We are a consumer brand adding a robot vacuum with lidar, a mop and a UV-C lamp to our floor-care range. A contract manufacturer will build it under our name, with its charging dock, for homes with mixed hard floors and rugs.

1. Volume is 20,000 sets a year. This is a mid-price product: cost matters, but it mustn't look or feel cheap. The top must resist scratches.
2. The robot must pass under furniture with 110 mm of headroom and turn in a 370 mm gap. Soft bristles may reach further. Without water, dust or dock it may weigh 3.0 kg.
3. One charge must cover 200 m² and last 2 hours in usual cleaning. The battery is 14.4 V; rated power is 32 W at full suction.
4. Suction is 4 kPa at the fan. All suction air must pass an H13 filter.
5. It carries 0.1 kg of dust in 0.6 litre, and 0.36 kg of water. Both must come out without tools. No water may drip while the robot stands or the tank is out.
6. It must cross 15 mm door sills and stop at stairs.
7. A frontal touch of 3 N must register. Owners will lift the robot by any edge.
8. The UV-C lamp must go out when the robot is lifted. The laser must be class 1.
9. It must find its dock and charge within 8 hours. The dock may take 170 x 170 mm of floor and stand 90 mm high. It uses our 19 V, 0.6 A adapter with a 5.5 x 2.1 mm plug. A short across its contacts must do no harm.
10. Owners must be able to clear hair from every turning part and change the battery with a household screwdriver.
11. The maker has a tool room, plastics and rubber shops, metal pressing, machining, casting, finishing and assembly lines, with regular suppliers of electronics, motors, optics, glass and textiles.

---

**What the sill, the sofa and the charge demand**

Loaded, the robot weighs about 2.7 + 0.46 = 3.16 kg, or 31 N. I size each wheel for half, 15.5 N.

To cover 200 m² in 7,200 s at 0.31 m/s, each pass must clean 200 / (7,200 x 0.31) = 0.09 m of new floor. A 150 mm roller leaves room for overlap.

Headroom governs the layout. At the rear, the water tank reaches from 4 to 27 mm above the floor, a deck from 27.5 to 29.5, and the dust bin to 69. Shell and glass end at 76, the lidar turret at 96.

**Four choices that fix the layout**

| Choice | Taken | Alternative | Why it loses |
|---|---|---|---|
| Lidar | Turret, scanning at 85 mm | Beam inside the body, about 20 mm lower | The 77 mm dock blocks the view, and shell posts cross the beam |
| Bin and tank | Stacked | Side by side | At the bin's 38 mm height, 0.36 litre takes 9,500 mm², about 95 mm of the bay's width; the 57 mm fan loses its place |
| Wheels | Sprung swing arms | Fixed axles | With its 11 mm belly on a 15 mm sill, the tyres hang 4 mm in the air |
| Wheel gearing | Three spur stages | Two stages of 7.6:1 | A 12-tooth pinion of module 0.8 needs a 91-tooth wheel, 73 mm across; the tyre is 66 |

**Getting over a sill**

The skirt continues under the bumper as a ramp to 15.7 mm, and two nose skids lift the caster. Each arm drops 25 degrees, which lowers the axle 26 mm. Its spring is stretched 35.5 mm at 0.296 N/mm, so it pulls 10.5 N. With levers of 43 and 58 mm that puts 7.8 N on the tyre, falling to about 3 N at full drop.

A tyre of 33 mm radius against a 15 mm edge has a lever of √(33² − 18²) = 27.7 mm. The torque needed is 15.5 x 0.0277 = 0.43 N m.

**What each motor has to give**

| Drive | Ratio and speed | Needed | Available |
|---|---|---|---|
| Wheel | 57.5:1, 90 rpm | 0.15 N m running, 0.43 at a sill | Stall 0.017 x 57.5 x 0.7 = 0.68 N m |
| Side brush | 40:1, 130 rpm | 0.04 N m | 1 W / 545 rad/s x 40 x 0.7 = 0.05 N m |
| Roller | 7.5:1, 1,270 rpm | 0.05 N m | 7 W / 995 rad/s x 7.5 = 0.053 N m before losses |
| Lidar | 4.7:1, 300 rpm | 0.003 N m | 0.3 W / 147 rad/s x 4.7 = 0.0096 N m |

Wheel and brush drives share their first two gears. Each wheel axle runs in a 688 ball bearing and a bronze bush. At wheel stall, the last pinion sees 0.017 x 15 / 0.0048 = 53 N before losses. Over 5.5 mm of face, with a form factor of 0.3, that is about 40 MPa in nylon. So the controller ends a stall after 1 s.

**A roller that follows the floor**

The bristles reach 1 mm into the floor and the rubber blades 0.6 mm. Roller, motor and drive ride on one tray, hinged 38 mm ahead of the roller. Runners on the guard set the bite. The tray can rise 7.5 degrees, about 5 mm at the roller, so a rug lifts the tray instead of the robot.

**Air in, water out**

Air passes the roller, a foam mouth seal, a flap, the bin, mesh, sponge and H13 filter, then the fan and rear louvres. The fan's 50 mm impeller runs at 32,000 rpm. Its rim moves at 84 m/s, and 4 kPa is 48 % of ρu².

Water is meant to leave only when a small pump pushes air into the tank. The drip valves open at 1.5 kPa; 20 mm of water gives 0.2 kPa.

**Bumper and lifting**

The bumper moves 4 mm straight back and also swings when hit on a flank. Each spring gives 0.21 N/mm x 6 mm = 1.3 N, or 0.8 N at the arm's nose. The pair holds 1.6 N at rest and about 2.3 N at full stroke, plus switch force and friction. A lug at each bumper end lies under the shell and takes the weight when someone lifts there.

**Materials and processes**

At 20,000 a year, moulds pay for nearly every shaped piece. Walls are mostly 1.6 to 2 mm, with draft where depth needs it.

| Pieces | Material | Process |
|---|---|---|
| Chassis, shell, bumper, housings, bin, tank, dock base | ABS | Injection moulding |
| Turret guard; bumper window and dock tower | PC-ABS; PC | Injection moulding; the PC passes infrared |
| Gears and pulleys | Acetal, PA6 | Injection moulding; the wheel and brush trains pair acetal with nylon |
| Tyres; brush arms | TPU; TPE | Moulded over their hubs |
| Plug and grommet | Silicone | Rubber moulding |
| Seals; blades; washers; mop | Foam; NBR; felt; fabric | Die cutting |
| Charging pads; dock contacts; reflector | Brass; phosphor bronze; aluminium | Stamping |
| Caster stem | C10C steel | Cold heading |
| Springs | Stainless steel 304 | Coiling |
| Boards | FR4 | Etched and reflowed |

The bought 3 mm toughened glass top weighs 485 g. An ABS disc would save about 280 g but scratch. Motors, fan, pump, battery, lamp, laser unit, filters, bearings and screws are also bought.

**Leads that mustn't change places**

The main board lies over the battery, with keyed sockets round its edge. Some have empty ways, so that a neighbour's plug doesn't fit. With two ways, the lamp's lead would fit the right brush's socket beside it, where the lift switches wouldn't turn the lamp off. So the lamp's plug and socket have eight ways, which no other lead has. The lidar's lead can reach the right wheel's socket, the left cliff sensor's lead the fan's, and the keys' lead, with its slack, any other six-way socket. These plugs and their sockets must be marked in matching colours, which the model doesn't have yet, and checked before the battery goes in. The leads to the keys and to the bumper's sensors have slack, so that shell and bumper can be lifted off. All motors stalled take 6.4 A; the fuse is 7 A, and four 2 A contacts serve each battery pole.

**Docking**

Three infrared beams, level with the robot's front eye, guide it home. Two bronze springs meet 18 mm wide pads. With 8 mm of sideways error, 5 mm of contact width remains. The springs stay dead until the dock detects the robot.

**Building and opening it**

Wheel, roller, lidar and bin modules are built aside. Wheels, brush drives, caster, roller tray with its drive, and fan go into the chassis, then bumper strips, main board and lidar. Leads are plugged in before the shell closes on eight screws from below. Bumper, battery, roller, brushes and tank follow.

For service, the roller guard unclips, the caster's axle and stem snap out, each side brush has one screw and the battery door has two.

**Check against the brief**

The taller bin and tank that point 5 asks for are not in the model that follows yet; they hold up the moulds.

1. Cost: not costed. Scratch resistance: to be tested on the glass. The turret's PC disc, the highest spot, and the raised ABS bezel scratch more easily and need a hard coat.
2. Size: met, 330 mm across the body, about 344 over the soft brush arms as it turns about its wheels, and 96 high. Mass: about 2.7 kg estimated; weigh the first build.
3. Run time: to be tested; 3.2 Ah / 1.55 A = 2.06 h on paper, with almost no margin for ageing. So the pack must hold more than 3.2 Ah, or the draw must fall. At 32 W it is 1.44 h. Coverage: to be tested.
4. Suction: met by the fan's rating. Filter bypass: to be tested at the gaskets round the filter tray. The mouth seal lies before the filter, so a leak there at the tray's limits would cost suction at the roller.
5. Dust: missed. The bin holds about 0.57 litre, and the filter tray takes 0.11, leaving 0.46. The bin must grow 8 mm taller: over its 19,600 mm² that adds 0.16 litre. Water: missed, about 0.35 litre brim-full, less 0.03 of air trapped by the filling hole's rim, which hangs 1.6 mm below the lid. The tank needs 3 mm more height, about 0.06 litre; with the taller bin, the turret then rises to 107 mm, still under 110. Shell, bumper, lidar, filter and fan duct have to be laid out anew for this. Tool-free removal: met, by a finger latch on the bin and sprung catches on the tank. Dripping: to be tested, also as the tank warms. In a closed tank, 5 °C more would add about 1.7 kPa and could open the valves, so the lid has a vent with a waterproof membrane that passes 3 ml of air a minute at 1.5 kPa. If 0.35 litre of air warms by 5 °C in ten minutes, 350 x 5 / 293 / 10 = 0.6 ml a minute must leave, which takes 0.3 kPa. To open the valves, the pump feeds the vent's 3 ml and replaces 360 / 120 = 3 ml of water a minute; at 1.5 kPa that is 0.15 mW of air from a 0.5 W pump. The vent is in the middle of the lid: when a full tank stands on its side, the lowest valve is 75 mm below it, and 0.75 kPa doesn't open that, so air drawn in there can't keep the tank dripping. At first, though, the water stands about 165 mm above that valve, and its 1.6 kPa can press out a drop before the trapped air thins. The drip valves must therefore open above 1.6 kPa, with vent and pump reckoned anew; then to be tested with a full tank on its side.
6. Sills: torque is sufficient; grip is to be tested, since the edge meets the tyre at 57 degrees and the tread must bite. Friction alone would have to reach tan 57° = 1.5, more than rubber can be counted on to give, so the tread's depth and pitch have to be worked out first. Stairs: to be tested. All three cliff sensors look ahead, so the controller reverses only over floor just crossed.
7. Touch and lifting: to be tested.
8. Lamp: to be tested. Until the lift switches open, a raised edge lets UV-C out. With their levers on the motors' rear flanks, that would take an estimated 16 mm of wheel drop. So each lever rests on top of its motor, which sinks 0.7 mm from under it in the arm's first 3.3 degrees: 58 x sin 3.3° = 3.3 mm of wheel drop. The controller also cuts the lamp when the front cliff sensor finds the floor 10 mm too far off, even if it then goes out at sills. With the tail still on the floor, the lamp is then up 10 x 181 / 295 = 6 mm. Laser: met, class 1.
9. Dock size: met, 135 x 152 mm and 77 high. Adapter: its 11.4 W covers the 8.4 W of charging, with little left for the electronics; to be tested with the plug. Charging: 3.2 / 0.5 = 6.4 h plus the final taper, to be tested. Homing and short protection: to be tested. The 0.15 kg dock slides under the robot's push, so it must stand against a wall.
10. Hair: met at the roller, side brushes and caster roller; to be tested at the caster's swivel and the drive wheels. A clip on the caster's stem would be out of reach inside the body, so a rubber ring holds the stem: 4.6 mm across over a 4.1 mm bore, it yields to a firm pull on the fork from below. The wheels' hub screws face inward and are hard to reach, and the floor leaves no room to draw a wheel off its axle. So each hub has six openings, 16 mm from inner to outer edge, through which an owner can cut the hair. On a robot laid on its back the wheels stand out by 26 mm more, which brings their axles 26 - (33 - 11) = 4 mm clear of the belly. Battery change: met.
11. Shops: moulding, stamping and assembly fit the maker's. Cold heading and spring coiling aren't on its list, so the caster stem and the springs still need a supplier.

The roller motor is too weak: any loss above 5 % in belt and gears takes it past its rated 7 W. A stronger motor, or a higher ratio with a slower roller, must be chosen before the moulds are cut; its temperature on carpet is then the first endurance test.

design.py (build123d, millimetres) builds the pieces and their assembly, and ends with product, the parts list, where each made piece names the folder of its shop programs. Its other words: bodies: what moves as one, the first standing still; joins: how the copies of a body hold; joints: a tree, each at 0 in the pose drawn; stops: copies that meet at the end of a range; couples: gears, screws, belts and cables; followers: pushed along until they touch; rolls: how it runs on the floor; springs: their two ends; cables: drawn only; order: each copy with the way it comes from, and how far; show: about six seconds of the product at work; along: threaded on before the wire is fixed; bends: pressed aside as the other moves; limbs: a latch, tab or flap that bends as part of its piece; yearly: how many are made in a year; spec: the ratings, loads, sizes and flows of such a product; drives: what moves each axis; tools: tool points with their payload. Part 1 of 4:

FILE: design.py
"""Robot vacuum with lidar, mop and UV-C lamp, parked on its dock. The nose points to -x, the robot's left to -y."""
import math

from build123d import *


LEFT, RIGHT = -1, 1
SIDES = (LEFT, RIGHT)
WALL = 2
DRAFT = 0.6
SEAT_PLAY, BOND, PRESS = 0.1, 0.03, 0.04  # BOND: the glue line round a bonded seat; PRESS: what a seat is tight on a side
GRIP = 2.8  # the straight end of a moulded seat; the rest has draft
CLEAR_S, PILOT_S = 2.5, 1.7  # for 2.2 thread-forming screws
CLEAR_L, PILOT_L = 3.2, 2.3  # for 2.9 thread-forming screws
POST_BORE, WELL_BORE = 4.4, 7.4
CLIP_T, CLIP_W, BARB, EASE = 1.3, 4, 0.4, 0.4  # moulded hooks; EASE slopes the catch of one that a firm pull frees

# Body
BODY_R, BUMPER_R = 164.5, 165
FLOOR_Z, FLOOR_TOP, FLOOR_R = 11, 13, 152
BELT_LINE = 26.5
SPRUE, SPRUE_DIMPLE = (-10, 0), 5  # the chassis is fed in a dimple under its floor
SHELL_UNDER, SHELL_TOP, GLASS_TOP, RIM_TOP = 71, 73, 76, 76.3
GLASS_R, LEDGE_R, RIM_R = 149, 155, 153.5
BUMPER_END, BODY_START = 11, 17
PANEL_BEARING, PANEL_W, PANEL_TOP = 114, 42, 67
GRILLE_Z, GRILLE_D, GRILLE_PITCH, GRILLE_HOLE = 47, 30, 6, 2.4
SHELL_POSTS = [(x, s * y) for x, y in ((-122, 68), (-46, 70), (28, 151), (125, 86)) for s in SIDES]
SHELL_POST_TOP = 60
RAMP_R, RAMP_TOP = 159, 15.7  # under the bumper the skirt runs on as a ramp, for sills of 15 mm
SKID_Y, SKID_W, SKID_Z, SKID_X = 10.5, 2, 4, (-137, -134.4)  # two skids lift the caster onto a sill

# Bumper
BUMPER_Z, STRIP_Z, BUMPER_TRAVEL = 26, 16, 4
WINDOW_TOP, WINDOW_GROOVE, WINDOW_BEARING = 60.5, 35, 87
PILLAR_R, PILLAR_BEARINGS = 159.5, (12, 36, 78)
EYE_BEARINGS, EYE_Z = (0, 50, -50, -85), 48  # infrared modules; the last follows walls
TAB_POST = (-136, 52)
BUMPER_YAW, SHIELD_Y, LUG_X = 1.3, 157.6, (8, 10.4)  # pushed on one flank, it swings about the other side's post; a lug at each end lies under the shell's shield
ARM_PIVOT, ARM_NOSE, ARM_Z, ARM_H = (-138, 26), (-141.9, 69), 27, 6
ARM_SPRING_Y, ARM_SPRING_SEAT, ARM_BACK = 53, -122.5, -135.5
BUMP_SWITCH = (-127.7, 39)

# Turret and buttons
LIDAR_X, TURRET_R, TURRET_FOOT_R, TURRET_TOP = -23, 35, 36.3, 96
SILL_Z, LINTEL_Z, DISC_R, DISC_T = 79.5, 90.5, 32, 1.2
POST_BEARINGS, GUARD_BORE = (-30, 90, 210), 32
ROTOR_R, ROTOR_FLOOR, ROTOR_TOP, SCAN_Z, LIDAR_BEARING = 28, 72, 89, 85, 93
LENS_AT, LENS_Y, LENS_TOE = 22, 12, 4  # laser and receiver look the same way, each turned toward the other
INDEX_Y, INDEX_Z = 27.4, 64.5  # the index sensor stands between the belt's two strands
LIDAR_BASE_Z, LIDAR_DECK, LIDAR_RACE_Z, LIDAR_BELT_Z, GUARD_Z = 54, 57, 59, 62.5, 66
LIDAR_FEET = [(x, s * 33) for x in (-21, 6) for s in SIDES]  # from the lidar's axis
LIDAR_POSTS = [(LIDAR_X + x, y) for x, y in LIDAR_FEET]
GUARD_EARS = [(-33, -24), (33, 24)]
GUARD_RESTS = [(x, s * y) for x, y in ((-25, 25), (17, 31)) for s in SIDES]  # carry a hand that leans on the turret
LIDAR_MOTOR_Y, LIDAR_PULLEY_R, LIDAR_DRUM_R, CORD = 48, 5, 23.5, 2  # radii at the cord's middle
OPTICS_SCREWS = [(4, s * 11) for s in SIDES]
BEZEL_X, BEZEL_L, BEZEL_W, BUTTON_Y, BUTTON_D, BUTTON_TOP = -93, 51, 25, 12, 15.8, 77.4
KEY_BOARD_Z, KEY_SCREW_Y, KEY_TRAVEL, KEY_PLAY, BOARD_T = 65, 28, 0.3, 0.4, 1.6

# Spur gearing of wheels and side brushes: (teeth, module) and levels from the motor's face
PINION, FIRST_WHEEL, FIRST_PINION, SECOND_WHEEL, SECOND_PINION = (11, 0.5), (44, 0.5), (12, 0.6), (45, 0.6), (12, 0.8)
AXLE_GEAR, BRUSH_GEAR = (46, 0.8), (32, 0.8)
SHIFT, BACKLASH = 0.35, 0.2  # in modules
EAR_D, LAP, LAP_PLAY = 6.2, 1, 0.2
FIRST_LEVELS, SECOND_LEVELS, OUTPUT_LEVELS, CASE_DEPTH = (3, 6, 11), (6.6, 10.6, 17), (11.2, 16.7), 17.2
PIN_D, PIN_SEAT, PIN_L, PIN_FLOOR, SHAFT_D, HEX_AF, MOTOR_SCREW = 2, 1.97, 18, 0.8, 8, 6, 8.5

# Wheel modules, as (x, z)
AXLE, PIVOT, WHEEL_MOTOR, HORN, SPRING_HOOK = (4, 33), (-54, 20), (-42, 45), (-50, 63), (32, 63)
WHEEL_EARS = [(-54.3, 55.3), (27.5, 33), (-43, 20.8)]  # the last is also the arm's lower stop
TYRE_D, TYRE_W, HUB_D, TREADS = 66, 17, 58, 18
ARM_FACE_Y, SPRING_LEVEL, DROP = 122, 5, 25
HOOD_Z, HOOD_TOP, HOOD_STEP_X, HOOD_IN_Y, HOOD_OUT_Y = 15.5, 68.4, -17, 82.5, 144.5
HOOD_EARS = [(-64.5, 104), (44.5, 112), (4, 147)]
LIFT_SWITCH = (-36, 97, 63.7)  # its lever's tip rests on top of the motor's can, which sinks from under it as soon as the wheel drops
PIVOT_Y, PIVOT_L, HORN_D = 79.6, 65, 4
ARM_RIB_T, HOOK_RIB, HOOK_RIB_H = 1.6, (2, 14), 2.2  # ribs at the arm's pivot and at the root of the spring's hook
PIVOT_BUSH, AXLE_BUSH, PIVOT_SPACER = (6, 4.04, 4), (11, 8, 2), (7, 4.2, 25)  # outside, bore, length
BUSH_LEVEL = OUTPUT_LEVELS[1] + 0.2
JOURNAL_END = BUSH_LEVEL + AXLE_BUSH[2] + 0.4

# Side brushes, as (x, y)
BRUSH, BRUSH_R, BRUSH_ANGLE, BUSH_SEAT = (-94, 100), 83, 173, 11.95
BRUSH_MOTOR, BRUSH_FACE_Z = (-79, 81.5), 32.2
BRUSH_EARS = [(-111.5, 101), (-103.5, 63.6), (-72.3, 99.5)]
BRUSH_HUB_Z, BRUSH_HUB_TOP, BRUSH_HUB_R, SLEEVE_R, SLEEVE_SLOPE = 5, 10, 8.5, 32, 5
BRUSH_PINS = (2.2, PIN_FLOOR)  # levels of the second and the first gear's pin, which stand in the chassis

# Roller module, as (x, z)
ROLLER, BRISTLE_R, BLADE_R, CORE_R, ROLLER_ENDS, ROLLER_ANGLE = (30, 20), 21, 20.6, 11, (-72, 78), 30  # bristles and blades reach past the floor
TRAY_PIVOT, TRAY_R, TRAY_Z, TRAY_ENDS, TRAY_ARM_Y, TRAY_FLOAT = (-8, 20), 23.5, 7.5, (-75.5, 85.5), 60, 7.5
TRAY_SAG = 3  # it rides on the guard's runners, and can follow the floor down so many degrees
TRAY_PIN, SADDLE_Y, SADDLE_SCREW_X, SADDLE_TOP, PIVOT_CAP_T = 4, 66, -16.5, 22.2, 2.8
HOOK_YS, HOOK_TIP = (-45, 55), 0.72
SCRAPER_AT, SCRAPER_T, SCRAPER_H = 17, 1.5, 5
MOUTH_TILT, MOUTH_AT, MOUTH_W, MOUTH_H, MOUTH_SEAL_T, BIN_FACE_AT, BIN_FACE_T = 50, 24, 90, 14, 12, 32.5, 3.6
ROLLER_MOTOR, DRIVE_FACE_Y, DRIVE_DEPTH = (1, 45), -79.5, 14.6
BELT_PITCH, BELT_W, BELT_LEVEL, BELT_CENTRES = 2, 6, 7.5, 25.86  # GT2 belt, 110 long
MOTOR_PULLEY_TEETH, IDLER_TEETH, ROLLER_GEAR = 16, 40, (36, 0.6)
DRIVE_EARS = [(5.6, 20), (46, 20), (14, 55.4)]
SQUARE = 5

# Caster, battery, lamp, sensors and main board
CASTER_X, CASTER_TRAIL, CASTER_D, WELL_R, WELL_TOP, CASTER_BOSS_TOP = -118, 6, 18, 18.5, 33, 41
PAD_X, PAD_Y, PAD_L, PAD_W, PAD_T = -112, 33, 15, 18, 0.4
BATTERY_X, BATTERY_L, CELL_D, POCKET_TOP, DOOR_SCREW_Y = -73.5, 70, 18.5, 51.4, 43
POCKET_AT, POCKET_L = (BATTERY_X, 0.8), BATTERY_L + 2.8
TERMINAL, TERMINAL_Z, TERMINAL_PITCH = (BATTERY_X + 7, BATTERY_L / 2), 42.4, 3
LAMP_X, LAMP_L, LAMP_TOP, LAMP_SCREW_Y, QUARTZ_T, REFLECTOR_T = -31, 108, 24.5, 60, 1.5, 0.5
INVERTER, INVERTER_H, CLIFF_H = (-28, 73), 28, 9
CLIFFS = [(145, 0), (143.5, 59), (143.5, -59)]  # radius and bearing
BOARD_Z, BOARD_X, BOARD_Y = 56.5, (-136, -62), 58
BOARD_POSTS = [(x, s * y) for x, y in ((-118, 53), (-68, 53.5)) for s in SIDES]

SOCKETS = {  # ways, place and turn of each keyed socket on the main board. Rear, lamp, charge and bumper sockets have empty ways, so that their leads can't change places with a neighbour's
    "left wheel": (6, (-81, -54), 0), "left brush": (2, (-94, -54), 0), "left cliff": (4, (-105.5, -54), 0), "roller": (2, (-66.5, -43), 90), "fan": (4, (-66.5, -31), 90),
    "right wheel": (6, (-81, 54), 180), "right brush": (2, (-94, 54), 180), "right cliff": (4, (-105.5, 54), 180), "battery": (9, (-66.5, 38), 90), "lidar": (6, (-66.5, 19.5), 90),
    "rear": (7, (-84, 46), 180), "lamp": (8, (-102, 46), 180), "left bumper": (3, (-131.5, -43), 270), "charge": (5, (-131.5, -32), 270), "front cliff": (4, (-131.5, -20), 270),
    "eyes": (6, (-131.5, 0), 270), "keys": (6, (-131.5, 20), 270), "right bumper": (3, (-131.5, 41), 270)}
SOCKET_WAYS = sorted({ways for ways, _, _ in SOCKETS.values()})

# Rear: fan, bin and tank
STEP_X, RAIL_Y, DECK_Z, DECK_TOP, BAY_Y = 58, 123, 27.5, 29.5, 76.6
FAN, FAN_R, FAN_Z, FAN_TOP, DUCT_Z = (75, -109), 28.5, 31, 54.5, 56
FAN_PEG = (FAN[0] + 30, FAN[1] + 4)  # keeps the fan's mouth at the louvres
EXHAUST_BEARING, NOZZLE_HALF, NOZZLE_END, EXHAUST_FOAM_T = 137.5, 15.5, 158.2, 6
LOUVRE_Y, LOUVRE_H, LOUVRE_ZS = (100, 121), 2.8, [35.4 + 4.2 * k for k in range(5)]
DUCT_POSTS, DUCT_MOUTH_Y = [(113, -84), (47, -128)], -78
PORT_X, PORT_Z = (73, 105), (58.7, 67.7)
BIN_Z, BIN_TOP, BIN_Y, BIN_R, BIN_FRONT, BIN_NOSE, BIN_EAVE, BIN_WALL = 29.7, 67.7, 76, 162.8, 61, 18, 56.2, 1.6
BIN_GUIDES, BIN_GUIDE_H = (66, 130), 0.8  # two ribs on the bay's right wall hold the bin against the port gasket
LIP_Z, SEAL_INSET = BIN_TOP - 2, BIN_WALL + 2.2  # the lid's lip and seal
LATCH_X, LATCH_FACE, LATCH_W, LATCH_Z, LATCH_TRAVEL, LATCH_SPRING_X = 149, 161.3, 38, 42, 3, 155.5
FILTER_X, FILTER_Y, FILTER_Z, HEPA_TOP, FILTER_TOP = (70, 120), (-72.2, 31.8), 46, 58, 66.3
FILTER_POSTS, FILTER_AT = (FILTER_X[0] + 2.7, FILTER_X[1] - 2.7), (sum(FILTER_X) / 2, sum(FILTER_Y) / 2)
FILTER_CATCH_Z, FILTER_PAD, LID_CATCH_Y, LID_HOOK_W = 54, 0.8, 55, 10
LID_STOP_Y, LID_STOP_W, LID_STOP_H, LID_STOP_LEAD = 12, 8, 1.5, 0.6  # two stops behind the bin's wall keep the lid's hooks under its nose
TANK_Z, TANK_TOP, TANK_Y, TANK_FRONT, TANK_WALL, MOP_T = 4, 25.3, 118, 60.6, 1.6, 2
CATCHES, CATCH_W, FILL, AIR_PORT = [(102, s * 60) for s in SIDES], 16, (135, 0), (110, 103)
TANK_VENT, VENT_DISC, VENT_HOLE, VENT_SUNK = (92, 0), (8, 0, 0.3), 1.2, 0.5  # a membrane, sunk into the lid, over a small hole
DRIPS = [(80, y) for y in (-75, -25, 25, 75)]
VALVE_D, VALVE_SEAT, VALVE_FLANGE, VALVE_L, AIR_VALVE_Z = 3.5, 3.2, (6, 0.8), 3.4, 22.5
TANK_RAMP, TANK_SKID_Y, TANK_SKID_Z = 6, 30, 0.6
TANK_CATCH_X, TANK_CATCH_SLOPE = 95.4, 45  # the back of the tank's catch, which a pull on the tank rides over
TANK_LUG_X, TANK_LUG_LEAD = (97, 105), 0.7  # a lug behind each catch stands on the rail's end, and holds the air port against the deck
PUMP, PUMP_HEAD, PUMP_H, BIN_SENSOR, SPEAKER_R = (81, 89), 10, 15, (112, 80.7), 151.8

# Dock, about its own middle
DOCK_Y = -8
DOCK_X, DOCK_HALF, DOCK_Z, DOCK_TOP, DOCK_LIP = (-227, -92), 76, 1, 8.5, 2.6
TOWER_X, TOWER_L, TOWER_W, TOWER_TOP, DOCK_CAP_L, DOCK_CAP_W, DOCK_CAP_T = -197, 132, 49, 76.5, 117, 35, 1.6
TOWER_POSTS = [(TOWER_X, s * 36) for s in SIDES]
DOCK_BOARD_Z, DOCK_BOARD_SCREWS = 14, [(TOWER_X - 9, -16), (TOWER_X + 10, 20), (TOWER_X - 11, 46)]
CONTACT_ROOT, CONTACT_SEAT, CONTACT_Z, CONTACT_T, CONTACT_W, CONTACT_BEND = -182, 4.5, 2.3, 0.8, 8, 2
CONTACT_LEAD, DOCK_WIRE_PAD = (CONTACT_ROOT + 2, PAD_Y - 10), (TOWER_X + 10, 12)
BEACON_X, BEACON_Z, BEACON_PITCH, BEACON_SCREWS = TOWER_X + 6, EYE_Z - 0.5 - BOARD_T, 6.5, [(TOWER_X + 6, s * 14) for s in SIDES]  # level with the robot's eye
BAFFLE_X, BAFFLE_HALF, BAFFLE_T, BAFFLE_H, BAFFLE_EAR, SLIT = (TOWER_X + 2, TOWER_X + 21.5), 10.5, 1.2, 5, 1.6, 1.2
BEACON_SOCKET, DOCK_SOCKET = (TOWER_X + 16, -20), (TOWER_X + 9, 0)
DOCK_FEET = [(x, s * y) for x, y in ((-212, 52), (-112, 62)) for s in SIDES]


# ---------------------------------------------------------------- sketches and features

def sin(a):
    return math.sin(math.radians(a))


def cos(a):
    return math.cos(math.radians(a))


def toward(a, b):
    return math.degrees(math.atan2(b[1] - a[1], b[0] - a[0]))


def polar(at, r, angle):
    return at[0] + r * cos(angle), at[1] + r * sin(angle)


def bearing(r, a):
    """The point r from the body's centre, a degrees left of the nose."""
    return -r * cos(a), -r * sin(a)


def crossing(a, ra, b, rb, side):
    """The point that lies ra from a and rb from b."""
    d = math.dist(a, b)
    return polar(a, ra, toward(a, b) + side * math.degrees(math.acos((ra * ra + d * d - rb * rb) / (2 * ra * d))))


def both(points):
    return [(x, s * y) for x, y in points for s in SIDES]


def outline(*points):
    """A sketch through corners (x, y) or (x, y, radius)."""
    with BuildSketch() as sketch:
        Polygon(*[p[:2] for p in points], align=None)
        for x, y, r in [p for p in points if len(p) > 2 and p[2]]:
            fillet(sketch.vertices().sort_by_distance((x, y, 0))[0], r)
    return sketch.face()


def rect(x0, x1, y0, y1, r=0):
    return outline((x0, y0, r), (x1, y0, r), (x1, y1, r), (x0, y1, r))


def pad(at, long, wide, r=0, angle=0):
    return Pos(*at) * Rot(Z=angle) * rect(-long / 2, long / 2, -wide / 2, wide / 2, r)


def discs(points, d):
    with BuildSketch() as sketch:
        with Locations(*points):
            Circle(d / 2)
    return list(sketch.faces())


def disc(d, at=(0, 0)):
    return discs([at], d)[0]


def hexagon(across):
    with BuildSketch() as sketch:
        RegularPolygon(across / 2, 6, major_radius=False)
    return sketch.face()


def hull(circles, grow=0):
    """The taut outline round circles (centre, radius)."""
    circles = [(c, r + grow) for c, r in circles]
    outer = [max(circles, key=lambda k: k[0][0] * cos(a / 2 + 0.1) + k[0][1] * sin(a / 2 + 0.1) + k[1]) for a in range(720)]
    ring = [k for i, k in enumerate(outer) if k != outer[i - 1]]
    normals = [toward(a, b) - math.degrees(math.acos((ra - rb) / math.dist(a, b))) for (a, ra), (b, rb) in zip(ring, ring[1:] + ring[:1])]
    with BuildSketch() as sketch:
        with BuildLine():
            for i, (c, r) in enumerate(ring):
                start, end = normals[i - 1], normals[i]
                ThreePointArc(polar(c, r, start), polar(c, r, start + (end - start) % 360 / 2), polar(c, r, end))
                Line(polar(c, r, end), polar(*ring[(i + 1) % len(ring)], end))
        make_face()
    return sketch.face()


def stadium(at, long, wide):
    """A slot along y."""
    return hull([((at[0], at[1] + s * (long - wide) / 2), wide / 2) for s in SIDES])


def sector(r0, r1, a0, a1):
    with BuildSketch() as sketch:
        with BuildLine():
            for r in (r0, r1):
                ThreePointArc(bearing(r, a0), bearing(r, (a0 + a1) / 2), bearing(r, a1))
            for a in (a0, a1):
                Line(bearing(r0, a), bearing(r1, a))
        make_face()
    return sketch.face()


def combined(*faces, less=(), within=None):
    with BuildSketch() as sketch:
        add(list(faces))
        if within:
            add(within, mode=Mode.INTERSECT)
        if less:
            add(list(less), mode=Mode.SUBTRACT)
    return list(sketch.faces())


def flipped(face, s):
    return face if s > 0 else face.mirror(Plane.XZ)


def gear(size, shift):
    """Involute teeth of 20 degrees, the first on +x."""
    teeth, m = size
    pitch = teeth * m / 2
    base, tip, root = pitch * cos(20), pitch + m * (0.95 + shift), pitch - m * (1.25 - shift)
    involute = lambda r: math.degrees(math.tan(math.acos(base / r)) - math.acos(base / r))
    half = lambda r: math.degrees((math.pi / 2 + 2 * shift * sin(20) / cos(20) - BACKLASH / 2) / teeth) + involute(pitch) - involute(max(r, base))
    flank = (root, (max(root, base) + tip) / 2, tip)
    at = lambda k, r, way: polar((0, 0), r, k * 360 / teeth + way * half(r))
    tooth = lambda k: [Edge.make_three_point_arc(*[at(k, r, -1) for r in flank]), Edge.make_line(at(k, tip, -1), at(k, tip, 1)),
                       Edge.make_three_point_arc(*[at(k, r, 1) for r in flank[::-1]]), Edge.make_line(at(k, root, 1), at(k + 1, root, -1))]
    with BuildSketch() as sketch:
        add(Face(Wire([edge for k in range(teeth) for edge in tooth(k)])))
    return sketch.face()


def rise(faces, z0, z1, angle=DRAFT, mode=Mode.ADD, on=Plane.XY):
    """Extrudes sketches from z0 to z1; their sides lean in toward z1 by the draft."""
    start = Plane(on.origin + on.z_dir * z0, on.x_dir, on.z_dir)
    way = on.z_dir * math.copysign(1, z1 - z0)
    solids = []
    for face in faces if isinstance(faces, list) else [faces]:
        solid = extrude(start.location * face, abs(z1 - z0), dir=way, mode=Mode.PRIVATE).solid()
        sides = [f for f in solid.faces() if abs(f.normal_at().dot(way)) < 0.5]
        solids.append(solid.draft(sides, Plane(start.origin, z_dir=way), angle) if angle else solid)
    add(solids, mode=mode)


def sink(faces, z0, z1, angle=DRAFT, on=Plane.XY):
    """A pocket that opens at z0."""
    rise(faces, z0, z1, angle, Mode.SUBTRACT, on)


def prism(faces, z0, z1, on=Plane.XY):
    rise(faces, z0, z1, 0, on=on)


def pierce(faces, z0, z1, on=Plane.XY):
    sink(faces, z0, z1, 0, on)


def turned(*profile, at=((0, 0),), mode=Mode.ADD, bearings=None):
    """Revolves a profile (r, z) about upright axes, all round or between two bearings."""
    a0, a1 = bearings or (180, 540)
    solid = revolve(Rot(Z=a0 + 180) * Plane.XZ.location * outline(*profile), Axis.Z, a1 - a0, mode=Mode.PRIVATE).solid()
    add([Pos(*p) * solid for p in at], mode=mode)


def pilots(points, d, z0, z1):
    """Pilot holes for thread-forming screws, with a lead-in at z0."""
    lead = z0 + math.copysign(0.4, z1 - z0)
    turned((0, z0), (d / 2 + 0.3, z0), (d / 2 + 0.04, lead), (leaning(d / 2 + 0.04, 0, abs(z1 - z0)), z1), (0, z1), at=points, mode=Mode.SUBTRACT)


def posts(points, z0, z1):
    """Tall screw posts, cored from below."""
    rise(discs(points, 7.2), z0, z1)
    sink(discs(points, POST_BORE), z0, z1 - 9.5)
    pilots(points, PILOT_L, z1, z1 - 9.6)


def wells(points, z0, z1):
    """Hollow posts with a screw seat under their top."""
    rise(discs(points, 10.6), z0, z1)
    sink(discs(points, WELL_BORE), z0, z1 - 2.2)
    pierce(discs(points, CLEAR_L), z1 - 3, z1)


def lead_in(points, d, z0, z1):
    """Holes for pins, with a cone at z0."""
    turned((0, z0), (d / 2 + 0.4, z0), (d / 2, z0 + math.copysign(0.5, z1 - z0)), (d / 2, z1), (0, z1), at=points, mode=Mode.SUBTRACT)


def under_hook(at, angle, wide=CLIP_W):
    """The window under a hook's barb, for the steel that forms it."""
    return pad(polar(at, -0.3, angle), 1.4, wide + 0.6, 0, angle)


def hook(at, angle, root, catch, wide=CLIP_W, ease=0):
    """A sprung hook that reaches from root to catch: its barb lies over the point, its back is toward the angle."""
    way = math.copysign(1, catch - root)
    side = Plane((*at, 0), x_dir=(cos(angle), sin(angle), 0), z_dir=(sin(angle), -cos(angle), 0))
    barb = [(u, catch + way * v) for u, v in ((0.1 + CLIP_T, ease + 2), (0.4, ease + 2), (-BARB, ease + 0.5), (-BARB, ease), (0.1, -ease / 4))]
    with BuildPart() as finger:
        prism(outline((0.4, root), (0.4 + CLIP_T + abs(catch - root) / 40, root), *barb), -wide, wide, side)
        rise(pad(at, 10, wide, 0, angle), root, catch + way * 3, 0.52, Mode.INTERSECT)
    return finger.part


def leaning(r, z0, z):
    """The radius at height z of a drafted wall that has radius r at z0 and narrows upward."""
    return r - (z - z0) * sin(DRAFT) / cos(DRAFT)


def mirrored(make):
    with BuildPart() as piece:
        add(mirror(make(), Plane.XZ, mode=Mode.PRIVATE))
    return piece.part


def facing(a):
    """An upright plane through the centre whose normal points along bearing a; its y is the height."""
    return Plane((0, 0, 0), x_dir=(sin(a), -cos(a), 0), z_dir=(*bearing(1, a), 0))


ACROSS = Plane.XZ  # sketches in (x, z), extruded toward -y
ALONG = Plane.YZ  # sketches in (y, z), extruded toward +x


def between(faces, y0, y1, mode=Mode.ADD):
    """Extrudes sketches in (x, z) from y0 to y1."""
    rise(faces, -y0, -y1, 0, mode, ACROSS)


# ---------------------------------------------------------------- layout of the drives

def centres(a, b):
    return (a[0] + b[0]) * a[1] / 2


def train(output, size, way, motor, side):
    """Centres of output, second gear, first gear and motor."""
    second = polar(output, centres(size, SECOND_PINION), way)
    return output, second, crossing(second, centres(SECOND_WHEEL, FIRST_PINION), motor, centres(FIRST_WHEEL, PINION), side), motor


def gear_room(shafts, size):
    return list(zip(shafts, [teeth * m / 2 + m + 0.4 for teeth, m in (size, SECOND_WHEEL, FIRST_WHEEL)] + [12.2]))


def motor_screws(motor, beside, reach=MOTOR_SCREW):
    return [polar(motor, reach, toward(motor, beside) + s * 90) for s in SIDES]


WHEEL_TRAIN = train(AXLE, AXLE_GEAR, 165, WHEEL_MOTOR, 1)
BRUSH_TRAIN = train(BRUSH, BRUSH_GEAR, 253, BRUSH_MOTOR, -1)
WHEEL_ROOM, BRUSH_ROOM = gear_room(WHEEL_TRAIN, AXLE_GEAR), gear_room(BRUSH_TRAIN, BRUSH_GEAR)
IDLER = crossing(ROLLER, centres(ROLLER_GEAR, FIRST_PINION), ROLLER_MOTOR, BELT_CENTRES, -1)
DRIVE_ROOM = [(ROLLER, 12), (IDLER, 14.2), (ROLLER_MOTOR, 11)]
MOUTH = Plane((ROLLER[0], 0, ROLLER[1]), x_dir=(0, 1, 0), z_dir=(cos(MOUTH_TILT), 0, sin(MOUTH_TILT)))


def hood_plan(inset=0):
    front, step, rear, inner, middle, outer = -62 + inset, HOOD_STEP_X - inset, 42 - inset, HOOD_IN_Y + inset, 100.5 + inset, HOOD_OUT_Y - inset
    return outline((front, inner, 4 - inset), (step, inner, 4 - inset), (step, middle, 1 + inset), (rear, middle, 4 - inset), (rear, outer, 4 - inset), (front, outer, 4 - inset))


def cliff_plan(long, wide):
    return [pad(bearing(r, a), wide, long, 0.8, a) for r, a in CLIFFS]


def hook_pair(at, half, angle, root, catch):
    return [(polar(at, half, a), a, root, catch) for a in (angle, angle + 180)]


SWITCH_L, SWITCH_T, SWITCH_BACK, SWITCH_FRONT = 12.8, 5.8, 1.5, 5
FLOOR_HOOKS = [*[h for r, a in CLIFFS for h in hook_pair(bearing(r, a), 8, a + 90, FLOOR_TOP, FLOOR_TOP + CLIFF_H)],
               *[((BUMP_SWITCH[0] - 2, s * (BUMP_SWITCH[1] - SWITCH_L / 2)), -s * 90, FLOOR_TOP, ARM_Z + SWITCH_T) for s in SIDES],  # these keep the switches on their pegs
               *hook_pair((INVERTER[0] - 4, INVERTER[1]), 6, 90, FLOOR_TOP, FLOOR_TOP + INVERTER_H)]
DECK_HOOKS = hook_pair((PUMP[0] + PUMP_HEAD, PUMP[1]), 6, 90, DECK_TOP, DECK_TOP + PUMP_H)
LIFT_HOOKS = hook_pair((LIFT_SWITCH[0] + 3.3, LIFT_SWITCH[1]), SWITCH_T / 2, 90, HOOD_TOP - 1.6, LIFT_SWITCH[2] - SWITCH_FRONT)
PILLARS = [bearing(PILLAR_R, s * a) for a in PILLAR_BEARINGS for s in SIDES]


def hook_windows(hooks):
    return [under_hook(at, angle) for at, angle, *_ in hooks]


def hook_room(hooks):
    """Where kerbs make way for hooks."""
    return [pad(at, 6, CLIP_W + 2.4, 0, angle) for at, angle, *_ in hooks]


# ---------------------------------------------------------------- body

SKIRT_END = outline((-200, 0), (BODY_START + 0.1, 0), (BODY_START + 0.5, 30), (-200, 30))


def chassis_tub():
    """Floor, skirt and rear deck with their openings."""
    skirt = [(FLOOR_R, FLOOR_Z), (160, 15.5, 6), (BODY_R, BELT_LINE)]
    with BuildPart() as front:  # the room of the bumper
        between(SKIRT_END, -170, 170)
        pierce(disc(2 * RAMP_R), 0, RAMP_TOP)
    with BuildPart() as tub:
        turned((0, FLOOR_Z), *skirt, (BODY_R - 2.1, BELT_LINE), (158.4, 16.9, 4), (FLOOR_R - 0.5, FLOOR_TOP), (0, FLOOR_TOP))
        add(front.part, mode=Mode.SUBTRACT)
        pierce(discs(PILLARS, 6.4), FLOOR_Z, RAMP_TOP)  # for the driver of the strips' screws
        # deck over the tank, and the bay of the bin
        rise(rect(STEP_X, 170, -RAIL_Y - WALL, RAIL_Y + WALL), FLOOR_Z, DECK_TOP)
        wells(SHELL_POSTS[4:6], FLOOR_Z, SHELL_POST_TOP)
        turned((0, FLOOR_Z), *skirt, (BODY_R - 0.1, DECK_TOP), (BODY_R - 0.1, GLASS_TOP), (0, GLASS_TOP), mode=Mode.INTERSECT)
        sink(rect(STEP_X + WALL, 175, -RAIL_Y, RAIL_Y), FLOOR_Z, DECK_Z)
        bay = combined(rect(STEP_X + 0.3, 170, BAY_Y, BAY_Y + 2.4), *combined(disc(323.6), less=[disc(318.8)]), within=combined(disc(323.6), within=rect(STEP_X, 170, BAY_Y, RAIL_Y + 1.5))[0])[0]
        rise([bay, flipped(combined(bay, within=rect(0, 170, 0, LOUVRE_Y[0] - 8))[0], LEFT)], DECK_TOP, SHELL_UNDER - 0.2)  # the left one makes way for the fan's mouth
        rise([outline((x - 3, BAY_Y + 1), (x - 1, BAY_Y - BIN_GUIDE_H), (x + 1, BAY_Y - BIN_GUIDE_H), (x + 4, BAY_Y + 1)) for x in BIN_GUIDES], DECK_TOP, SHELL_UNDER - 0.2)
        sink(rect(PORT_X[0] - 3.6, PORT_X[1] + 3.6, -BAY_Y - 4, -BAY_Y + 1), SHELL_UNDER, DUCT_Z - 0.6)
        rise(rect(STEP_X + 0.3, BIN_FRONT - 0.4, -60, 60), DECK_TOP, DECK_TOP + 3)  # the bin's stop
        # the tank's rails, each under a window, and the notch of its catch
        prism([flipped(rect(STEP_X + 1, 100, TANK_Y + 0.6, RAIL_Y + 1), s) for s in SIDES], TANK_TOP - WALL, TANK_TOP)
        sink([flipped(rail_window(), s) for s in SIDES], DECK_TOP, TANK_TOP)
        pierce(discs(SHELL_POSTS[6:], WELL_BORE) + discs(DUCT_POSTS[:1], POST_BORE) + discs([AIR_PORT], 1.2) + hook_windows(DECK_HOOKS), DECK_Z, DECK_TOP)
        wheel = outline((-41.5, 121), (-32, 121), (-32, 102.7), (39.5, 102.7), (39.5, 142.2), (-41.5, 142.2))
        tray = outline((2.5, -84), (9, -84), (9, -99), (51, -99), (51, -84), (STEP_X, -84), (STEP_X, 93.4), (2.5, 93.4))
        tabs = [pad((PAD_X + k * (PAD_L / 2 - 0.6), s * PAD_Y), 1.2, 6) for k in SIDES for s in SIDES]
        pierce([*[flipped(wheel, s) for s in SIDES], tray, pad((BATTERY_X, 0), 43, 95, 3), disc(2 * WELL_R, (CASTER_X, 0)), pad((LAMP_X, 0), 8, LAMP_L - 18, 3), *cliff_plan(13, 4.6), *tabs,
                *discs(both([BRUSH]), BUSH_SEAT), *discs(both(HOOD_EARS), 6.2), *discs(SHELL_POSTS[:4], WELL_BORE), *discs(both([ARM_PIVOT]), 4.6), *discs(both([TAB_POST]), PILOT_S),
                *discs(BOARD_POSTS + LIDAR_POSTS + DUCT_POSTS[1:], POST_BORE), *hook_windows(FLOOR_HOOKS)], FLOOR_Z, FLOOR_TOP)
        pierce(discs(both(BRUSH_EARS), 4.7), FLOOR_Z, FLOOR_TOP + 0.5)
        rise(disc(10, SPRUE), FLOOR_TOP, FLOOR_TOP + 1, 60)
        turned((0, FLOOR_Z), (SPRUE_DIMPLE / 2, FLOOR_Z), (0, FLOOR_Z + 0.3 * SPRUE_DIMPLE), at=[SPRUE], mode=Mode.SUBTRACT)
        pierce(discs(both([BRUSH_TRAIN[1]]), PIN_SEAT), BRUSH_FACE_Z - BRUSH_PINS[0] - PIN_L, FLOOR_TOP)
    return tub.part


def nose_skids():
    heel, toe = SKID_X[1], 2 - RAMP_R
    with BuildPart() as skids:
        between(outline((toe, 14.4), (toe, 14), (SKID_X[0], SKID_Z, 3), (heel - 0.15, SKID_Z, 0.8), (heel, FLOOR_Z + 1), (1 - FLOOR_R, FLOOR_Z + 1)), -20, 20)
        rise([pad((toe, s * SKID_Y), 60, SKID_W + 0.2) for s in SIDES], RAMP_TOP, 0, mode=Mode.INTERSECT)
    return skids.part


def rail_window():
    return combined(rect(STEP_X + WALL, 100.1, TANK_Y + 0.5, RAIL_Y), rect(90, 95.2, RAIL_Y - 1, RAIL_Y + 1))[0]


def deck_fittings():
    """Seats of fan and pump, and the spigot of the pump's hose."""
    with BuildPart() as fittings:
        wells(SHELL_POSTS[6:], DECK_TOP, SHELL_POST_TOP)
        posts(DUCT_POSTS[:1], DECK_TOP, DUCT_Z)
        turned((3.2, DECK_TOP), (5, DECK_TOP), (4.95, FAN_Z + 2), (3.25, FAN_Z + 2), at=[FAN])
        rise(disc(3, FAN_PEG), DECK_TOP, FAN_Z + 2)
        rise(pad(PUMP, 39, 15, 2), DECK_TOP, DECK_TOP + 3)
        pierce([pad(PUMP, 36.2, 12.2, 0.5), *hook_room(DECK_HOOKS)], DECK_TOP, DECK_TOP + 3)
        turned((0.6, DECK_TOP), (1.6, DECK_TOP), (1.5, DECK_TOP + 5), (1.2, DECK_TOP + 6), (0.6, DECK_TOP + 6), at=[AIR_PORT])
    return fittings.part


def chassis_pockets():
    """Battery pocket and caster well."""
    screws, (x, y) = both([(BATTERY_X, DOOR_SCREW_Y)]), TERMINAL
    with BuildPart() as pockets:
        rise(pad((BATTERY_X, 0), 47, 99, 5), FLOOR_TOP, FLOOR_TOP + WALL)
        rise(pad(POCKET_AT, 2 * CELL_D + 5, POCKET_L + 4, 3), FLOOR_TOP, POCKET_TOP + 1.8)
        rise(discs(screws, 5.2), FLOOR_TOP, FLOOR_TOP + 7)
        sink(pad(POCKET_AT, 2 * CELL_D + 1, POCKET_L, 0.8), FLOOR_TOP, POCKET_TOP)
        pilots(screws, PILOT_S, FLOOR_TOP, FLOOR_TOP + 7)
        sink(pad((x, y + 3), 10, 4.4), POCKET_TOP + 1.8, TERMINAL_Z)  # the battery's terminal block slides into this slot
        pierce(pad((x, y + 0.8), 13.6, 1.9), POCKET_TOP, POCKET_TOP + 1.8)
        turned((WELL_R, FLOOR_TOP), (WELL_R + WALL, FLOOR_TOP), (WELL_R + 1.75, WELL_TOP + WALL), (4.2, WELL_TOP + WALL), (4.1, CASTER_BOSS_TOP), (2.5, CASTER_BOSS_TOP), (2.06, CASTER_BOSS_TOP - 0.8), (2.14, WELL_TOP + 0.3), (2.4, WELL_TOP), (WELL_R - 0.22, WELL_TOP), at=[(CASTER_X, 0)])
    return pockets.part


def side_fittings():
    """All that stands on the floor's right half and again, mirrored, on its left."""
    case_z, first_z, inside = BRUSH_FACE_Z - CASE_DEPTH, BRUSH_FACE_Z - FIRST_LEVELS[2] - 0.2, disc(2 * FLOOR_R + 5.6)
    seat = outline(*[(ARM_SPRING_SEAT + x, ARM_SPRING_Y + y) for x, y in ((-3, -4.3), (1.8, -4.3), (1.8, 4.3), (-3, 4.3), (-3, 2.6), (-0.15, 2.6), (-0.15, -2.6), (-3, -2.6))])
    with BuildPart() as kerbs:  # for the wheel module and the side brush's drive
        prism(combined(*combined(hood_plan(), less=[hood_plan(WALL)]), *discs(HOOD_EARS, 9), within=inside, less=discs(HOOD_EARS, CLEAR_L)), FLOOR_TOP, HOOD_Z)
        prism(combined(*combined(hull(BRUSH_ROOM, WALL), less=[hull(BRUSH_ROOM)]), *discs(BRUSH_EARS, 7.4), disc(15.5, BRUSH), disc(6, BRUSH_TRAIN[1]), within=inside, less=discs(BRUSH_EARS, CLEAR_S) + [disc(BUSH_SEAT, BRUSH)]), FLOOR_TOP, case_z)
        rise(disc(5.2, BRUSH_TRAIN[2]), FLOOR_TOP, first_z)
        for at, top, level in zip(BRUSH_TRAIN[1:3], (case_z, first_z), BRUSH_PINS):
            lead_in([at], PIN_SEAT, top, BRUSH_FACE_Z - level - PIN_L)
        pierce(discs(HOOD_EARS, 6.2) + discs(BRUSH_EARS, 4.7), FLOOR_TOP, FLOOR_TOP + 0.5)
    with BuildPart() as saddle:  # for the roller tray's pivot
        rise([pad((TRAY_PIVOT[0] - 2, SADDLE_Y), 13, 3.6), disc(5.2, (SADDLE_SCREW_X, SADDLE_Y))], FLOOR_TOP, SADDLE_TOP)
        between(hull([(TRAY_PIVOT, TRAY_PIN / 2 + 0.1), ((TRAY_PIVOT[0], 30), TRAY_PIN / 2 + 0.25)]), SADDLE_Y - 3, SADDLE_Y + 3, Mode.SUBTRACT)
        pilots([(SADDLE_SCREW_X, SADDLE_Y)], PILOT_S, SADDLE_TOP, FLOOR_TOP + 1)
    with BuildPart() as nose:  # for the bumper's tab, arm, spring and switch
        rise([sector(149.4, 151.2, -b, -a) for a, b in ((5, 15), (26, 39))], FLOOR_TOP, 22)
        turned((0, FLOOR_TOP), (4, FLOOR_TOP), (4, STRIP_Z - 0.2), (2.5, STRIP_Z - 0.2), (2.5, STRIP_Z + 2.3), (0, STRIP_Z + 2.3), at=[TAB_POST])
        pilots([TAB_POST], PILOT_S, STRIP_Z + 2.3, FLOOR_TOP)
        turned((2.3, FLOOR_TOP), (4, FLOOR_TOP), (3.85, ARM_Z - 0.2), (2.5, ARM_Z - 0.2), (2.43, ARM_Z + ARM_H + 0.3), (0, ARM_Z + ARM_H + 0.3), (0, ARM_Z - 2.2), (2.17, ARM_Z - 2.2), at=[ARM_PIVOT])
        pilots([ARM_PIVOT], PILOT_S, ARM_Z + ARM_H + 0.3, ARM_Z - 3)
        rise(seat, FLOOR_TOP, ARM_Z + ARM_H)
        rise(pad(BUMP_SWITCH, 3, 9), FLOOR_TOP, ARM_Z)
        prism(discs([(BUMP_SWITCH[0], BUMP_SWITCH[1] + k * 3.25) for k in SIDES], 1.9), ARM_Z, ARM_Z + 4)
    with BuildPart() as pillars:
        wells([p for p in SHELL_POSTS[:4] if p[1] > 0], FLOOR_TOP, SHELL_POST_TOP)
        posts([p for p in BOARD_POSTS if p[1] > 0], FLOOR_TOP, BOARD_Z)
        posts([p for p in LIDAR_POSTS if p[1] > 0], FLOOR_TOP, LIDAR_BASE_Z)
        rise(pad((PIVOT[0], PIVOT_Y - 1.2), 5, 1.8), FLOOR_TOP, PIVOT[1] + 2)  # keeps the wheel's pivot pin in
    return [kerbs.part, saddle.part, nose.part, pillars.part]


def sensor_seats():
    """Frames for the lamp, its inverter and the cliff sensors, and the loudspeaker's stand."""
    screws = both([(LAMP_X, LAMP_SCREW_Y)])
    with BuildPart() as seats:
        prism([pad((LAMP_X, 0), 17.4, LAMP_L + 3.4, 2), pad(INVERTER, 15, 15, 2), *cliff_plan(19, 10)], FLOOR_TOP, FLOOR_TOP + 2.8)
        rise(discs(screws, 5.2), FLOOR_TOP, LAMP_TOP)
        pierce([pad((LAMP_X, 0), 14.4, LAMP_L + 0.4, 0.5), pad(INVERTER, 12.2, 12.2, 0.5), *cliff_plan(16.2, 7.2), *hook_room(FLOOR_HOOKS)], FLOOR_TOP, FLOOR_TOP + 2.8)
        pilots(screws, PILOT_S, LAMP_TOP, FLOOR_TOP + 1)
        posts(DUCT_POSTS[1:], FLOOR_TOP, DUCT_Z)
        rise(pad(bearing(SPEAKER_R - 1.3, -PANEL_BEARING), 2.6, 18, 0, -PANEL_BEARING), FLOOR_TOP - 0.5, GRILLE_Z + 8)
    return seats.part


def make_chassis():
    """Carries every module."""
    right = side_fittings()
    tub, fittings = chassis_tub(), [deck_fittings(), chassis_pockets(), sensor_seats(), nose_skids(), *[hook(*h) for h in FLOOR_HOOKS + DECK_HOOKS], *right, *[part.mirror(Plane.XZ) for part in right]]
    with BuildPart() as chassis:
        add(tub)
        add([solid for part in fittings for solid in part.solids()])
    return chassis.part


def skirt_r(z):
    return leaning(BODY_R, BELT_LINE, z)


def panel_plan(grow=0):
    half = PANEL_W / 2 + grow
    return outline((-half - 0.45, BELT_LINE), (half + 0.45, BELT_LINE), (half, PANEL_TOP + grow, 4 + grow), (-half, PANEL_TOP + grow, 4 + grow))

def pillar_sweep(at):
    """Where a pillar on the bumper's right half goes, pushed from ahead or from the side."""
    post = (TAB_POST[0], -TAB_POST[1])
    return hull([(p, 3) for p in (at, (at[0] + BUMPER_TRAVEL, at[1]), polar(post, math.dist(post, at), toward(post, at) - BUMPER_YAW))])


def make_top_shell():
    inner = lambda z: skirt_r(z) - WALL
    with BuildPart() as shell:
        turned((0, SHELL_UNDER), (151.5, SHELL_UNDER), (151.6, 74), (154, 74), (inner(72.4), 72.4, 1), (inner(BELT_LINE), BELT_LINE), (BODY_R, BELT_LINE), (skirt_r(74), 74, 2.5),
               (RIM_R + 0.3, RIM_TOP), (RIM_R, RIM_TOP - 0.6), (GLASS_R + 0.6, RIM_TOP - 0.6), (GLASS_R + 0.5, SHELL_TOP), (0, SHELL_TOP))
        between(outline((-170, 0), (BODY_START + 0.7, 0), (BODY_START - 0.1, 80), (-170, 80)), -170, 170, Mode.SUBTRACT)
        fillet([e for e in shell.edges() if e.center().X < BODY_START + 0.5 and e.center().Z > 74.5 and 8 < e.length < 12], 0.8)  # the rim's ends
        prism(combined(disc(2 * LEDGE_R), within=rect(-170, BODY_START, -170, 170)), SHELL_UNDER, SHELL_TOP)
        pierce([flipped(pillar_sweep(p), s) for p in PILLARS if p[1] > 0 for s in SIDES], SHELL_UNDER, SHELL_TOP)  # room for the bumper's pillars
        sink(rect(STEP_X, 175, -RAIL_Y - 2.8, RAIL_Y + 2.8), BELT_LINE, SHELL_UNDER - 1)  # the bin's fascia closes the rear
        shield = outline((3, SHIELD_Y - 3), (BODY_START + 2.2, SHIELD_Y - 3.9), (BODY_START + 2.2, 162), (BODY_START, 162.2), (BODY_START, SHIELD_Y - 0.8), (3, SHIELD_Y))
        rise([flipped(shield, s) for s in SIDES], SHELL_UNDER, BELT_LINE + 0.5, 0.52)  # closes the gap behind the bumper, and holds its end down
        for s in SIDES:
            pierce(panel_plan(0.25), 159, 170, facing(s * PANEL_BEARING))
        rise(discs(SHELL_POSTS[:4], 6.4), SHELL_UNDER, SHELL_POST_TOP)
        rise(discs(SHELL_POSTS[4:], 6.4), 74.2, SHELL_POST_TOP)
        pierce(disc(2 * GLASS_R + 1), SHELL_TOP, 80)
        pilots(SHELL_POSTS, PILOT_L, SHELL_POST_TOP, SHELL_UNDER)
        ribs = [Rot(Z=a) * rect(62, 147, -0.6, 0.6) for a in (118, 142, 218, 242)]
        prism(ribs, SHELL_UNDER - 1, SHELL_UNDER)
        for centre, r, y in ((ROLLER, TRAY_R, TRAY_ENDS[1] - 4), (DRIVE_EARS[1], EAR_D / 2, DRIVE_FACE_Y - 4)):  # the roller tray's upper stops
            x, z = polar(TRAY_PIVOT, centre[0] - TRAY_PIVOT[0], TRAY_FLOAT)
            rise(pad((x, y), 4.4, 5), SHELL_UNDER, z + r + 0.02)
        rise(discs(both([(BEZEL_X, KEY_SCREW_Y)]), 5), SHELL_UNDER, KEY_BOARD_Z + BOARD_T)
        pilots(both([(BEZEL_X, KEY_SCREW_Y)]), PILOT_S, KEY_BOARD_Z + BOARD_T, SHELL_TOP - 0.95)
        pierce([disc(2 * TURRET_FOOT_R + 0.8, (LIDAR_X, 0)), stadium((BEZEL_X, 0), BEZEL_L - 8, BEZEL_W - 7)], SHELL_UNDER, SHELL_TOP)
    return shell.part


def make_side_panel():
    """Stands on +x; the right one lets the loudspeaker's sound out, the left one airs the body."""
    band = lambda r0, r1: [(skirt_r(z) + r, z) for r, z in ((r0, BELT_LINE), (r1, BELT_LINE), (r1, 70), (r0, 70))]
    holes = [(GRILLE_PITCH * i * cos(30), GRILLE_Z + GRILLE_PITCH * (j + i / 2)) for i in range(-2, 3) for j in range(-2, 3) if abs(i + j) <= 2]
    with BuildPart() as ring:
        turned(*band(-0.3, 1), bearings=(165, 195))
        rise(combined(disc(GRILLE_D + 0.8, (0, GRILLE_Z)), less=[disc(GRILLE_D - 0.8, (0, GRILLE_Z))]), 150, 170, 0, Mode.INTERSECT, ALONG)
    with BuildPart() as flange:
        turned(*band(-WALL - 1.3, -WALL), bearings=(165, 195))
        rise(panel_plan(2), 150, 170, 0, Mode.INTERSECT, ALONG)
    with BuildPart() as panel:
        turned(*band(-WALL, 0), bearings=(165, 195))
        rise(panel_plan(), 150, 170, 0, Mode.INTERSECT, ALONG)
        add(flange.part)
        add(ring.part, mode=Mode.SUBTRACT)
        pierce(discs(holes, GRILLE_HOLE), 150, 170, ALONG)
        sink(discs(holes, GRILLE_HOLE + 1.2), BODY_R + 0.1, BODY_R - 1.3, 25, ALONG)
    return panel.part


def make_top_glass():
    with BuildPart() as glass:
        turned((0, SHELL_TOP), (GLASS_R, SHELL_TOP), (GLASS_R, GLASS_TOP, 1.2), (0, GLASS_TOP))
        pierce([disc(2 * TURRET_FOOT_R + 1.2, (LIDAR_X, 0)), stadium((BEZEL_X, 0), BEZEL_L - 2.4, BEZEL_W - 2.4)], SHELL_TOP, GLASS_TOP)
    return glass.part


def make_bezel():
    with BuildPart() as bezel:
        rise(stadium((0, 0), BEZEL_L, BEZEL_W), GLASS_TOP, BUTTON_TOP + 0.5, 3)
        chamfer(bezel.faces().sort_by(Axis.Z)[-1].edges(), 1.1)
        rise(stadium((0, 0), BEZEL_L - 4.2, BEZEL_W - 4.2), GLASS_TOP, SHELL_TOP, 1)
        sink(stadium((0, 0), BEZEL_L - 6, BEZEL_W - 6), BUTTON_TOP + 0.5, BUTTON_TOP - 0.1, 40)
        sink(stadium((0, 0), BEZEL_L - 7, BEZEL_W - 7), SHELL_TOP, GLASS_TOP - 0.2, 1)
        pierce(discs(both([(0, BUTTON_Y)]), BUTTON_D + 0.6) + [disc(1.2, (4.5, 0))], SHELL_TOP, 80)  # the small one shows the radio's lamp
    return bezel.part


def make_button():
    r, under = BUTTON_D / 2, GLASS_TOP - 0.2
    flange = under - KEY_PLAY  # so that the bezel never holds the switch down
    with BuildPart() as button:
        turned((0, KEY_BOARD_Z + BOARD_T + 4.3), (1.4, KEY_BOARD_Z + BOARD_T + 4.3), (1.5, under + 0.2), (r - 1.3, under + 0.2), (r - 1.25, flange - 1), (r + 0.8, flange - 1), (r + 0.8, flange), (r, flange), (r, BUTTON_TOP, 0.6), (0, BUTTON_TOP))
    return button.part


# ---------------------------------------------------------------- bumper

def bumper_r(z):
    return leaning(BUMPER_R, BUMPER_Z, z)


def bumper_inside(z):
    return leaning(161.4, BUMPER_Z, z)


def window_solid(grow, proud):
    """The window, or with grow and proud its recess."""
    back = lambda z: leaning(163.1, z, WINDOW_TOP)
    top, corner = WINDOW_TOP + grow, 8 + grow
    with BuildPart() as window:
        turned((back(BUMPER_Z), BUMPER_Z), (bumper_r(BUMPER_Z) + proud, BUMPER_Z), (bumper_r(top) + proud, top), (back(top), top), bearings=(-WINDOW_BEARING - 2, WINDOW_BEARING + 2))
        for s in SIDES:
            end = outline((-s * 20, top + 1), (-s * 20, top), (s * grow, top, corner), (s * (grow + 0.4), BUMPER_Z), (s * 10, BUMPER_Z), (s * 10, top + 1))
            pierce(end, 150, 170, facing(s * WINDOW_BEARING))
    return window.part


BEHIND_BUMPER = outline((BUMPER_END + 0.2, 0), (200, 0), (200, 80), (BUMPER_END - 0.8, 80))


def make_bumper():
    with BuildPart() as bumper:
        turned((bumper_inside(BUMPER_Z), BUMPER_Z), (BUMPER_R, BUMPER_Z), (bumper_r(74), 74, 2.5), (RIM_R, RIM_TOP + 0.1, 0.6), (RIM_R, SHELL_TOP + 0.3), (159.6, SHELL_TOP + 0.3), (bumper_inside(71.5), 71.5), bearings=(-100, 100))
        between(BEHIND_BUMPER, -170, 170, Mode.SUBTRACT)
        add(window_solid(0.25, 1), mode=Mode.SUBTRACT)
        rise(discs(PILLARS, 4.9), SHELL_TOP + 0.5, BUMPER_Z, 0.52)
        pilots(PILLARS, PILOT_S, BUMPER_Z, BUMPER_Z + 8)
        for a in EYE_BEARINGS:  # openings for the infrared modules
            pierce(outline((-7, BUMPER_Z), (7, BUMPER_Z), (6.6, EYE_Z + 6, 2), (-6.6, EYE_Z + 6, 2)), 158, 166, facing(a))
    return bumper.part


def make_bumper_window():
    with BuildPart() as window:
        add(window_solid(0, 0))
        turned(*[(bumper_r(WINDOW_GROOVE) + r, WINDOW_GROOVE + z) for r, z in ((0.5, -1.4), (-0.7, -0.4), (-0.7, 0.4), (0.5, 1))], mode=Mode.SUBTRACT)
    return window.part


def make_right_strip():
    screws = [bearing(PILLAR_R, -a) for a in PILLAR_BEARINGS]
    x, y = TAB_POST
    inner, top = SHIELD_Y - 3.3, BELT_LINE + 0.2
    with BuildPart() as lug:  # takes the robot's weight when it is lifted by the bumper
        prism(outline((inner, STRIP_Z), (161, STRIP_Z), (162.4, STRIP_Z + WALL), (163.6, BUMPER_Z), (160.6, BUMPER_Z), (160.5, top), (inner + 0.15, top)), 0, BUMPER_END, ALONG)
        rise(rect(*LUG_X, 150, 170), STRIP_Z, top, mode=Mode.INTERSECT)
    with BuildPart() as strip:
        turned((160.2, STRIP_Z), (163.2, STRIP_Z, 1.5), (BUMPER_R, BUMPER_Z - 0.7), (BUMPER_R - 0.6, BUMPER_Z), (163.1, BUMPER_Z), (161.6, STRIP_Z + WALL), (160.2, STRIP_Z + WALL), bearings=(-100, 0))
        pierce([rect(BUMPER_END, 60, 0, 170), rect(-170, 0, -1, 0.2)], 0, 30)
        rise(combined(*discs(screws, 7.2), within=disc(323.6)), STRIP_Z, STRIP_Z + 1, 0)
        rise(discs(screws, 7.2), STRIP_Z + 1, BUMPER_Z)
        add(lug.part)
        prism(outline((-149.3, y + 9), (x - 4, y + 5.5), (x + 5.4, y + 5.5, 5), (x + 5.4, y - 5.5, 5), (x - 4, y - 5.5), (-155.5, y - 9)), STRIP_Z, STRIP_Z + WALL)  # slotted tab
        pierce(hull([((x - k * (BUMPER_TRAVEL - 0.4) - 0.2, y), 2.7) for k in (0, 1)]), STRIP_Z, STRIP_Z + WALL)
        sink(discs(screws, 4.7), STRIP_Z, BUMPER_Z - 3)
        sink(discs(screws, CLEAR_S + 0.1), BUMPER_Z - 3, BUMPER_Z, 1)
    return strip.part


def make_left_strip():
    return mirrored(make_right_strip)


def make_bumper_arm():
    """Lies along +y from its pivot, its middle on z = 0."""
    nose, back = (ARM_NOSE[0] - ARM_PIVOT[0], ARM_NOSE[1] - ARM_PIVOT[1]), ARM_BACK - ARM_PIVOT[0]
    plan = combined(disc(9), disc(7, nose), outline((-0.5, 0), (back, 0), (back, 32, 8), (nose[0] + 2, nose[1] + 1), (nose[0] - 0.5, nose[1] - 0.6), (-0.5, 31, 5)))
    with BuildPart() as arm:
        for way in SIDES:
            rise(plan, 0, way * ARM_H / 2, 1)
        rise(disc(3.4, (ARM_SPRING_Y - ARM_PIVOT[1], 0)), back - 1, back + 4, 2, on=ALONG)
        pierce([disc(5.2), disc(3.4, nose)], -ARM_H / 2, ARM_H / 2)
    return arm.part


# ---------------------------------------------------------------- lidar, about its own axis

def make_turret_guard():
    profile = [(34.5, GUARD_Z), (TURRET_FOOT_R + 0.1, GUARD_Z), (TURRET_FOOT_R - 0.05, GLASS_TOP + 1.6, 0.8), (TURRET_R, GLASS_TOP + 2.2), (TURRET_R - 0.2, TURRET_TOP - 2.3), (DISC_R + 0.9, TURRET_TOP), (DISC_R + 0.15, TURRET_TOP),
               (DISC_R + 0.15, TURRET_TOP - DISC_T), (0, TURRET_TOP - DISC_T), (0, TURRET_TOP - 3), (GUARD_BORE, TURRET_TOP - 3, 1), (GUARD_BORE + 0.2, GLASS_TOP + 0.5), (34.35, GLASS_TOP - 1)]
    low, high = SILL_Z - 0.4, LINTEL_Z + 0.4
    flank = [(5.6, low - 0.2), (5.6, low), (2.3, low, 2.8), (2.3, high, 2.8), (5.6, high), (5.6, high + 0.2)]
    with BuildPart() as windows:  # the posts between them flare into sill and lintel
        turned((30, SILL_Z + 0.6), (37, SILL_Z - 0.2), (37, LINTEL_Z + 0.2), (30, LINTEL_Z - 0.6))
        for a in POST_BEARINGS:
            pierce(outline(*flank, *[(-p[0], *p[1:]) for p in flank[::-1]]), 28, 38, facing(a))
    with BuildPart() as guard:
        turned(*profile)
        prism(combined(*[hull([((x * 0.87, y * 0.87), 4), ((x, y), 3.4)]) for x, y in GUARD_EARS], less=[disc(70)]), GUARD_Z, GUARD_Z + WALL)
        pierce(discs(GUARD_EARS, CLEAR_S), GUARD_Z, GUARD_Z + WALL)
        add(windows.part, mode=Mode.SUBTRACT)
    return guard.part


def make_turret_disc():
    with BuildPart() as cap:
        turned((0, 0), (DISC_R, 0), (DISC_R, DISC_T, 0.4), (0, DISC_T))
    return cap.part
